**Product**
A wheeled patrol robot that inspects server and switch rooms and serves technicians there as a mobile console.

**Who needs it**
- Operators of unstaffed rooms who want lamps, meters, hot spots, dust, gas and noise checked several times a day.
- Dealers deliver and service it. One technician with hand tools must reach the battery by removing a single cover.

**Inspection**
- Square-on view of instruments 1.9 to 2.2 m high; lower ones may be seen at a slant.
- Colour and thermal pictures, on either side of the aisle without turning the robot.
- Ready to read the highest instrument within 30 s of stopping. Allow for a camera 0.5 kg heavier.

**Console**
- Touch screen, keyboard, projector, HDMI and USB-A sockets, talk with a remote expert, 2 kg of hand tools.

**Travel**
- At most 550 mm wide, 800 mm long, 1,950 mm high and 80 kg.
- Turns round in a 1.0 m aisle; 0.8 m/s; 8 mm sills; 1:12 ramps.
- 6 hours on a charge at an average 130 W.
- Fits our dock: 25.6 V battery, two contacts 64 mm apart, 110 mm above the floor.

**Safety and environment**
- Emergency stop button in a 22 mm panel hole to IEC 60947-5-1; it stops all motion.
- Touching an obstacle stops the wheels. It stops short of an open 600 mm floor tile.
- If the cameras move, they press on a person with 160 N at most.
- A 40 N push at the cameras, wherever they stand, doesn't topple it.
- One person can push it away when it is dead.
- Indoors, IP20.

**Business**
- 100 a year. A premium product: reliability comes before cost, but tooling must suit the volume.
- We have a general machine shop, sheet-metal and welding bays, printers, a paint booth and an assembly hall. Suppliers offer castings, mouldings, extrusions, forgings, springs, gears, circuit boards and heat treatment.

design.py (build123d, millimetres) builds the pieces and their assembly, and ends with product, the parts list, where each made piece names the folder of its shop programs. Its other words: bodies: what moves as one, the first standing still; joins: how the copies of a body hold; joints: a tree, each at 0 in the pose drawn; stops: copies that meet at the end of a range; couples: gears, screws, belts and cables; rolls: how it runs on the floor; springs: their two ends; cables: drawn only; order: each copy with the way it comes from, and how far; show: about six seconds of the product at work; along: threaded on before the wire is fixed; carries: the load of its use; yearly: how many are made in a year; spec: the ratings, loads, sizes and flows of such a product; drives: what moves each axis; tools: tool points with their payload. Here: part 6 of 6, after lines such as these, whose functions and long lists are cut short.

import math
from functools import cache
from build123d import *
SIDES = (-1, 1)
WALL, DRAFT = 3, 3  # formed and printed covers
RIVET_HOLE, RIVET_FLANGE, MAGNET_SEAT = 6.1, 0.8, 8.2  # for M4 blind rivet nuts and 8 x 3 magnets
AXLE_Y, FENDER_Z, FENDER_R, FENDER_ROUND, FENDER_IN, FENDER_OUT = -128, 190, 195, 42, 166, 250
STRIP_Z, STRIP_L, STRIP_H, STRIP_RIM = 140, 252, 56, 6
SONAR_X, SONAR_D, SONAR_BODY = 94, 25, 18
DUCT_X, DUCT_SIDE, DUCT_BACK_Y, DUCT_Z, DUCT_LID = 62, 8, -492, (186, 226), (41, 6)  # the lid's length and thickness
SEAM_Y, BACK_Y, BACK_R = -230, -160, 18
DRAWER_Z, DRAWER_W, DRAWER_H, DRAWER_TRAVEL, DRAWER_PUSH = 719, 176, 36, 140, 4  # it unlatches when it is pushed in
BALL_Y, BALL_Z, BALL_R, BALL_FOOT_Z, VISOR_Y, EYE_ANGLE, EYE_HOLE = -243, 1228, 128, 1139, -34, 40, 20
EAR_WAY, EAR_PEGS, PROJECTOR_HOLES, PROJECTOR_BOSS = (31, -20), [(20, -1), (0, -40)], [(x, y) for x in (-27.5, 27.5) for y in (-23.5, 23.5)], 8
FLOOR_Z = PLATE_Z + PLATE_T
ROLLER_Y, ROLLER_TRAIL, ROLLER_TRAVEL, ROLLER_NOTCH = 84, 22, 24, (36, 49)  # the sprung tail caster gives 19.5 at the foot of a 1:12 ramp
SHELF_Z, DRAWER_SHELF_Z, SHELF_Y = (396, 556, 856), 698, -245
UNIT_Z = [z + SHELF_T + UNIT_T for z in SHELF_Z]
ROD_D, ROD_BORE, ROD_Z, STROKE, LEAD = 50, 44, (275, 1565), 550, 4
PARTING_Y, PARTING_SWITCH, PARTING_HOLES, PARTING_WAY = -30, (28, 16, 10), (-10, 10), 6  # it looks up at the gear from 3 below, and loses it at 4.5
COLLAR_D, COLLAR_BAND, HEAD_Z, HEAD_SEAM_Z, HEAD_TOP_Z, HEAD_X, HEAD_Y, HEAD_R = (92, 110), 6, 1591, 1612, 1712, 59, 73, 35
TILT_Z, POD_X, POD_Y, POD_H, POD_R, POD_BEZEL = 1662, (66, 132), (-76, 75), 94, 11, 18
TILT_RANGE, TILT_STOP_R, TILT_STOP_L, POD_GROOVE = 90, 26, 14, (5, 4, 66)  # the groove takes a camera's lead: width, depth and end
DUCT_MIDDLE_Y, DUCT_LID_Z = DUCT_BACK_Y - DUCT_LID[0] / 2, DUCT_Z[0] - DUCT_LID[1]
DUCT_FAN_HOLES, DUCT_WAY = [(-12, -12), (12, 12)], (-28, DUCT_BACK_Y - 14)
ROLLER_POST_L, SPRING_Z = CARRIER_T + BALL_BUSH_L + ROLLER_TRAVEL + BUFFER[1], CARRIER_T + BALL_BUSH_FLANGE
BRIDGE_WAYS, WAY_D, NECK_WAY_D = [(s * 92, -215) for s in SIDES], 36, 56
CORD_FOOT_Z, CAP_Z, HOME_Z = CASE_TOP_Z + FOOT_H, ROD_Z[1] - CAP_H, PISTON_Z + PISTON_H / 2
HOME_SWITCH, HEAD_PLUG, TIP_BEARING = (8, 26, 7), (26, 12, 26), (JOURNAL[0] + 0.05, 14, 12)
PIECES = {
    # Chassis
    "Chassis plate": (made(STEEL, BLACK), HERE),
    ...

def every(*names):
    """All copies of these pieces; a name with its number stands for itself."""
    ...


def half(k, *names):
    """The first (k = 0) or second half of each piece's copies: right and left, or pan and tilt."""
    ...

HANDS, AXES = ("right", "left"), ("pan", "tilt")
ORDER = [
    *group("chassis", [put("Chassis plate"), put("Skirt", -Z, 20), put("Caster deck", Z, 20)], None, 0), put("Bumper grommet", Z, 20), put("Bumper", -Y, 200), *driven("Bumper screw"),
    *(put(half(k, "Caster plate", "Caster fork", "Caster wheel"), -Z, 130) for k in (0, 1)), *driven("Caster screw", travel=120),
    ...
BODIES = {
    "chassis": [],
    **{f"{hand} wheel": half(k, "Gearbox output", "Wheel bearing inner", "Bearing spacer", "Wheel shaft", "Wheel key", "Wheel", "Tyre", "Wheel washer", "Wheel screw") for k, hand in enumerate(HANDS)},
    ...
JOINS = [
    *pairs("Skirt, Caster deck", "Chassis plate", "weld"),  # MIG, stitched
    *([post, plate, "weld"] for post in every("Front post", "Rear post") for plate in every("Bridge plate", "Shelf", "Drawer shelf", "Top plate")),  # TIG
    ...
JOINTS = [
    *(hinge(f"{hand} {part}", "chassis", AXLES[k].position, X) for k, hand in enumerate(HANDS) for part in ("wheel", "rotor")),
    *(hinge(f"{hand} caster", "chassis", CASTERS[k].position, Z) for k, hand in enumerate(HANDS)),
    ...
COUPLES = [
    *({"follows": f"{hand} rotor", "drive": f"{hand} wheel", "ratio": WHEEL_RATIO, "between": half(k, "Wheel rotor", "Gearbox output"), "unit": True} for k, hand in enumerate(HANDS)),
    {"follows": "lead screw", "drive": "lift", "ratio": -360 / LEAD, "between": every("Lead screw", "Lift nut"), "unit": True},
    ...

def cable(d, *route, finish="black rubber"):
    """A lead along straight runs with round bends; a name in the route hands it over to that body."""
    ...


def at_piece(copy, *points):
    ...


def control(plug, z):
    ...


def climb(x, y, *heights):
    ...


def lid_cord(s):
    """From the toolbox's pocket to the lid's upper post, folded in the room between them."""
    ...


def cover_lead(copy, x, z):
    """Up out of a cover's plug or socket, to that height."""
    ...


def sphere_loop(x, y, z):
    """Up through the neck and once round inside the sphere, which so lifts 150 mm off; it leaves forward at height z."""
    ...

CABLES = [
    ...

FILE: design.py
    cable(5, *climb(-20, SHELF_Y + 40, UNIT_Z[0] + 58, 505), *climb(-102, -178, 505, 1040), *sphere_loop(-9, 17, BALL_Z + EAR_WAY[1] - 30), *at_piece("Projector-1", (16, -5, 60), (16, -5, 14))),
    cable(5, *climb(20, SHELF_Y + 40, UNIT_Z[0] + 58, 512), *climb(92, -180, 512, 1040), *sphere_loop(4, 13, BALL_Z), (22, BALL_Y, BALL_Z), (22, BALL_Y + VISOR_Y - RIVET_FLANGE, BALL_Z)),
    cable(3, *climb(28, SHELF_Y + 20, UNIT_Z[0] + 58, 524), *climb(94, -190, 524, 1030), *sphere_loop(14, 2, BALL_Z + 15), *climb(22, BALL_Y + 20, BALL_Z + 15, BALL_Z + 62), (0, BALL_Y - 10, BALL_Z + 62),
          *at_piece("Face camera-1", (0, 0, -34), (0, 0, -18))),
    cable(3, *control("fan", 925), (0, -185, 935), (0, BACK_Y - WALL - 15, 932)),
    cable(3, *control("home", 900), *climb(66, -189, 900, 284), (62, -148, 284), (20, -90, 284), (0, -62, HOME_Z), *at_piece("Home switch-1", (0, 0, HOME_SWITCH[2]))),
    cable(3, *control("parting", 893), (61, -200, 889), *climb(61, -172, 889, 275), (61, -100, 275), (40, -56, 275), *climb(14, -58, 150, FLOOR_Z + 35), (0, -72, FLOOR_Z + 22), (0, -72, FLOOR_Z + 3), *at_piece("Parting switch-1", (0, -PARTING_SWITCH[1] / 2, 3))),
    cable(4, *control("nose", 930), *climb(-94, -190, 930, 300), *climb(BRIDGE_WAYS[0][0], -225, 275, 205), *climb(0, -265, 205, 112), *cover_lead("Cover socket-1", 0, 112)[::-1]),
    cable(4, *cover_lead("Cover plug-1", 0, 118), *climb(DUCT_WAY[0] - 4, DUCT_WAY[1], 155, DUCT_Z[0])),
    *(cable(1.2, *climb(DUCT_WAY[0] + 4, y + 5, DUCT_Z[0], 162), (0, y, 162), (8, y, DUCT_LID_Z - 5), (21, y, DUCT_LID_Z - 5), finish=colour)
      for y, colour in ((DUCT_BACK_Y - 18, "red rubber"), (DUCT_BACK_Y - 20, "black rubber"))),
    cable(2, *climb(DUCT_WAY[0], DUCT_WAY[1] + 4, DUCT_Z[0], 150), *at_piece("Sonar-1", (0, 0, -33), (0, 0, -22))),
    cable(2, *at_piece("Sonar-1", (0, -5, -22), (0, -5, -33)), *at_piece("Sonar-2", (0, -5, -33), (0, -5, -22))),
    *(cable(2, *at_piece(f"Sonar-{n}", (0, 5, -22), (0, 5, -33)), *at_piece(f"Floor eye-{n}", (0, 0, -14), (0, 0, 0))) for n in (1, 2)),
    cable(3, *control("tail", 930), *climb(81, -172, 930, 272), (90, -50, 272), (90, 56, 255), (-121, 56, 215), *cover_lead("Cover socket-2", 9, 205)[::-1]),
    cable(3, *cover_lead("Cover plug-2", 9, STRIP_Z), *at_piece("Sonar-3", (SONAR_BODY / 2, 0, -18))),
    cable(2, *at_piece("Sonar-4", (0, 5, -22), (0, 5, -29), (0, 50, -29)), *at_piece("Sonar-3", (0, 50, -29), (0, 5, -29), (0, 5, -22))),
    lid_cord(-1), lid_cord(1),
]

product = {
    "name": "Equipment-room inspection robot",
    "yearly": 100,
    "pieces": {name: what if "bought" in what else {"folder": name.lower().replace(" ", "_"), **what} for name, (what, _) in PIECES.items()},
    "bodies": BODIES,
    "joins": JOINS,
    "joints": JOINTS,
    "couples": COUPLES,
    "stops": [*({"joint": "lift", "at": end, "between": ["Lift rod-1", "Rod key-1"]} for end in (0, STROKE)),
              *({"joint": "drawer", "at": end, "between": ["Slide runner-1", "Slide rail-1"]} for end in (-DRAWER_PUSH, DRAWER_TRAVEL)),
              *({"joint": "tilt", "at": -s * TILT_RANGE, "between": ["Pod pin-1", f"Stop pin-{k + 1}"]} for k, s in enumerate(SIDES)),
              {"joint": "roller carrier", "at": 0, "between": ["Roller carrier-1", "Chassis plate-1"]}, {"joint": "roller carrier", "at": ROLLER_TRAVEL, "between": ["Ball bush-1", "Roller buffer-1"]}],
    "springs": [{"copy": spring, "from": ["roller carrier", foot], "to": ["chassis", top]} for spring in every("Roller spring") for foot, top in [at_piece(spring, (0, 0, 0), (0, 0, ROLLER_POST_L - SPRING_Z))]],
    "drives": [
        *({"joint": f"{hand} wheel", "by": half(k, "Wheel stator", "Wheel rotor"), "rated": 8, "peak": 16, "speed": 380, "brake": True} for k, hand in enumerate(HANDS)),
        # 0.5 Nm x 2.5 x 0.95 on a 4 mm lead at 30% is 560 N, and the head weighs 70; the screw locks itself.
        # Going up, the controller stops it at a current that stands for 140 N over the head's weight. If the head is held on its way down,
        # the screw climbs off its seat and the parting switch stops the motor, with 120 N on what is in the way; the controller then backs up until the screw is seated
        {"joint": "lift", "by": every("Lift motor", "Lift motor shaft"), "rated": 500, "peak": 600, "speed": 30},
        # 0.1 Nm at 800 rpm x 80 at 40% is 3.2 Nm; the worms lock themselves
        *({"joint": axis, "by": half(k, "Stepper", "Stepper rotor"), "rated": 1.5, "peak": 3, "speed": (60, 30)[k]} for k, axis in enumerate(AXES)),
    ],
    "rolls": {"along": [0, -1, 0], "wheels": [[f"{hand} {wheel}", f"{piece}-{k + 1}"] for wheel, piece in (("wheel", "Tyre"), ("caster wheel", "Caster wheel")) for k, hand in enumerate(HANDS)] + [["roller", "Roller wheel-1"]]},
    "tools": [{"on": "Zoom camera-1", "at": [-sum(POD_X) / 2, POD_Y[0], TILT_Z], "payload_kg": 0.5}],  # it carries only its cameras; this allows for a heavier one
    "carries": [{"on": ["Right toolbox-1", "Left toolbox-1"], "newtons": 20}],
    "cables": CABLES,
    "order": ORDER,
    "show": [{"move": {"roll": 500}, "seconds": 1.5}, {"move": {"lift": 500, "pan": 90}, "seconds": 2}, {"move": {"tilt": -35}, "seconds": 0.6},
             {"move": {"lift": 150, "pan": -90, "tilt": 45}, "seconds": 2}, {"move": {"lift": 0, "pan": 0, "tilt": 0, "drawer": DRAWER_TRAVEL}, "seconds": 1.2},
             {"move": {"drawer": 0}, "seconds": 0.6}],
    "spec": {"grams": 70000, "size": [2 * FENDER_OUT, None, HEAD_TOP_Z], "volts": 25.6, "watts": 130, "run_hours": 6, "ip": 20},
}
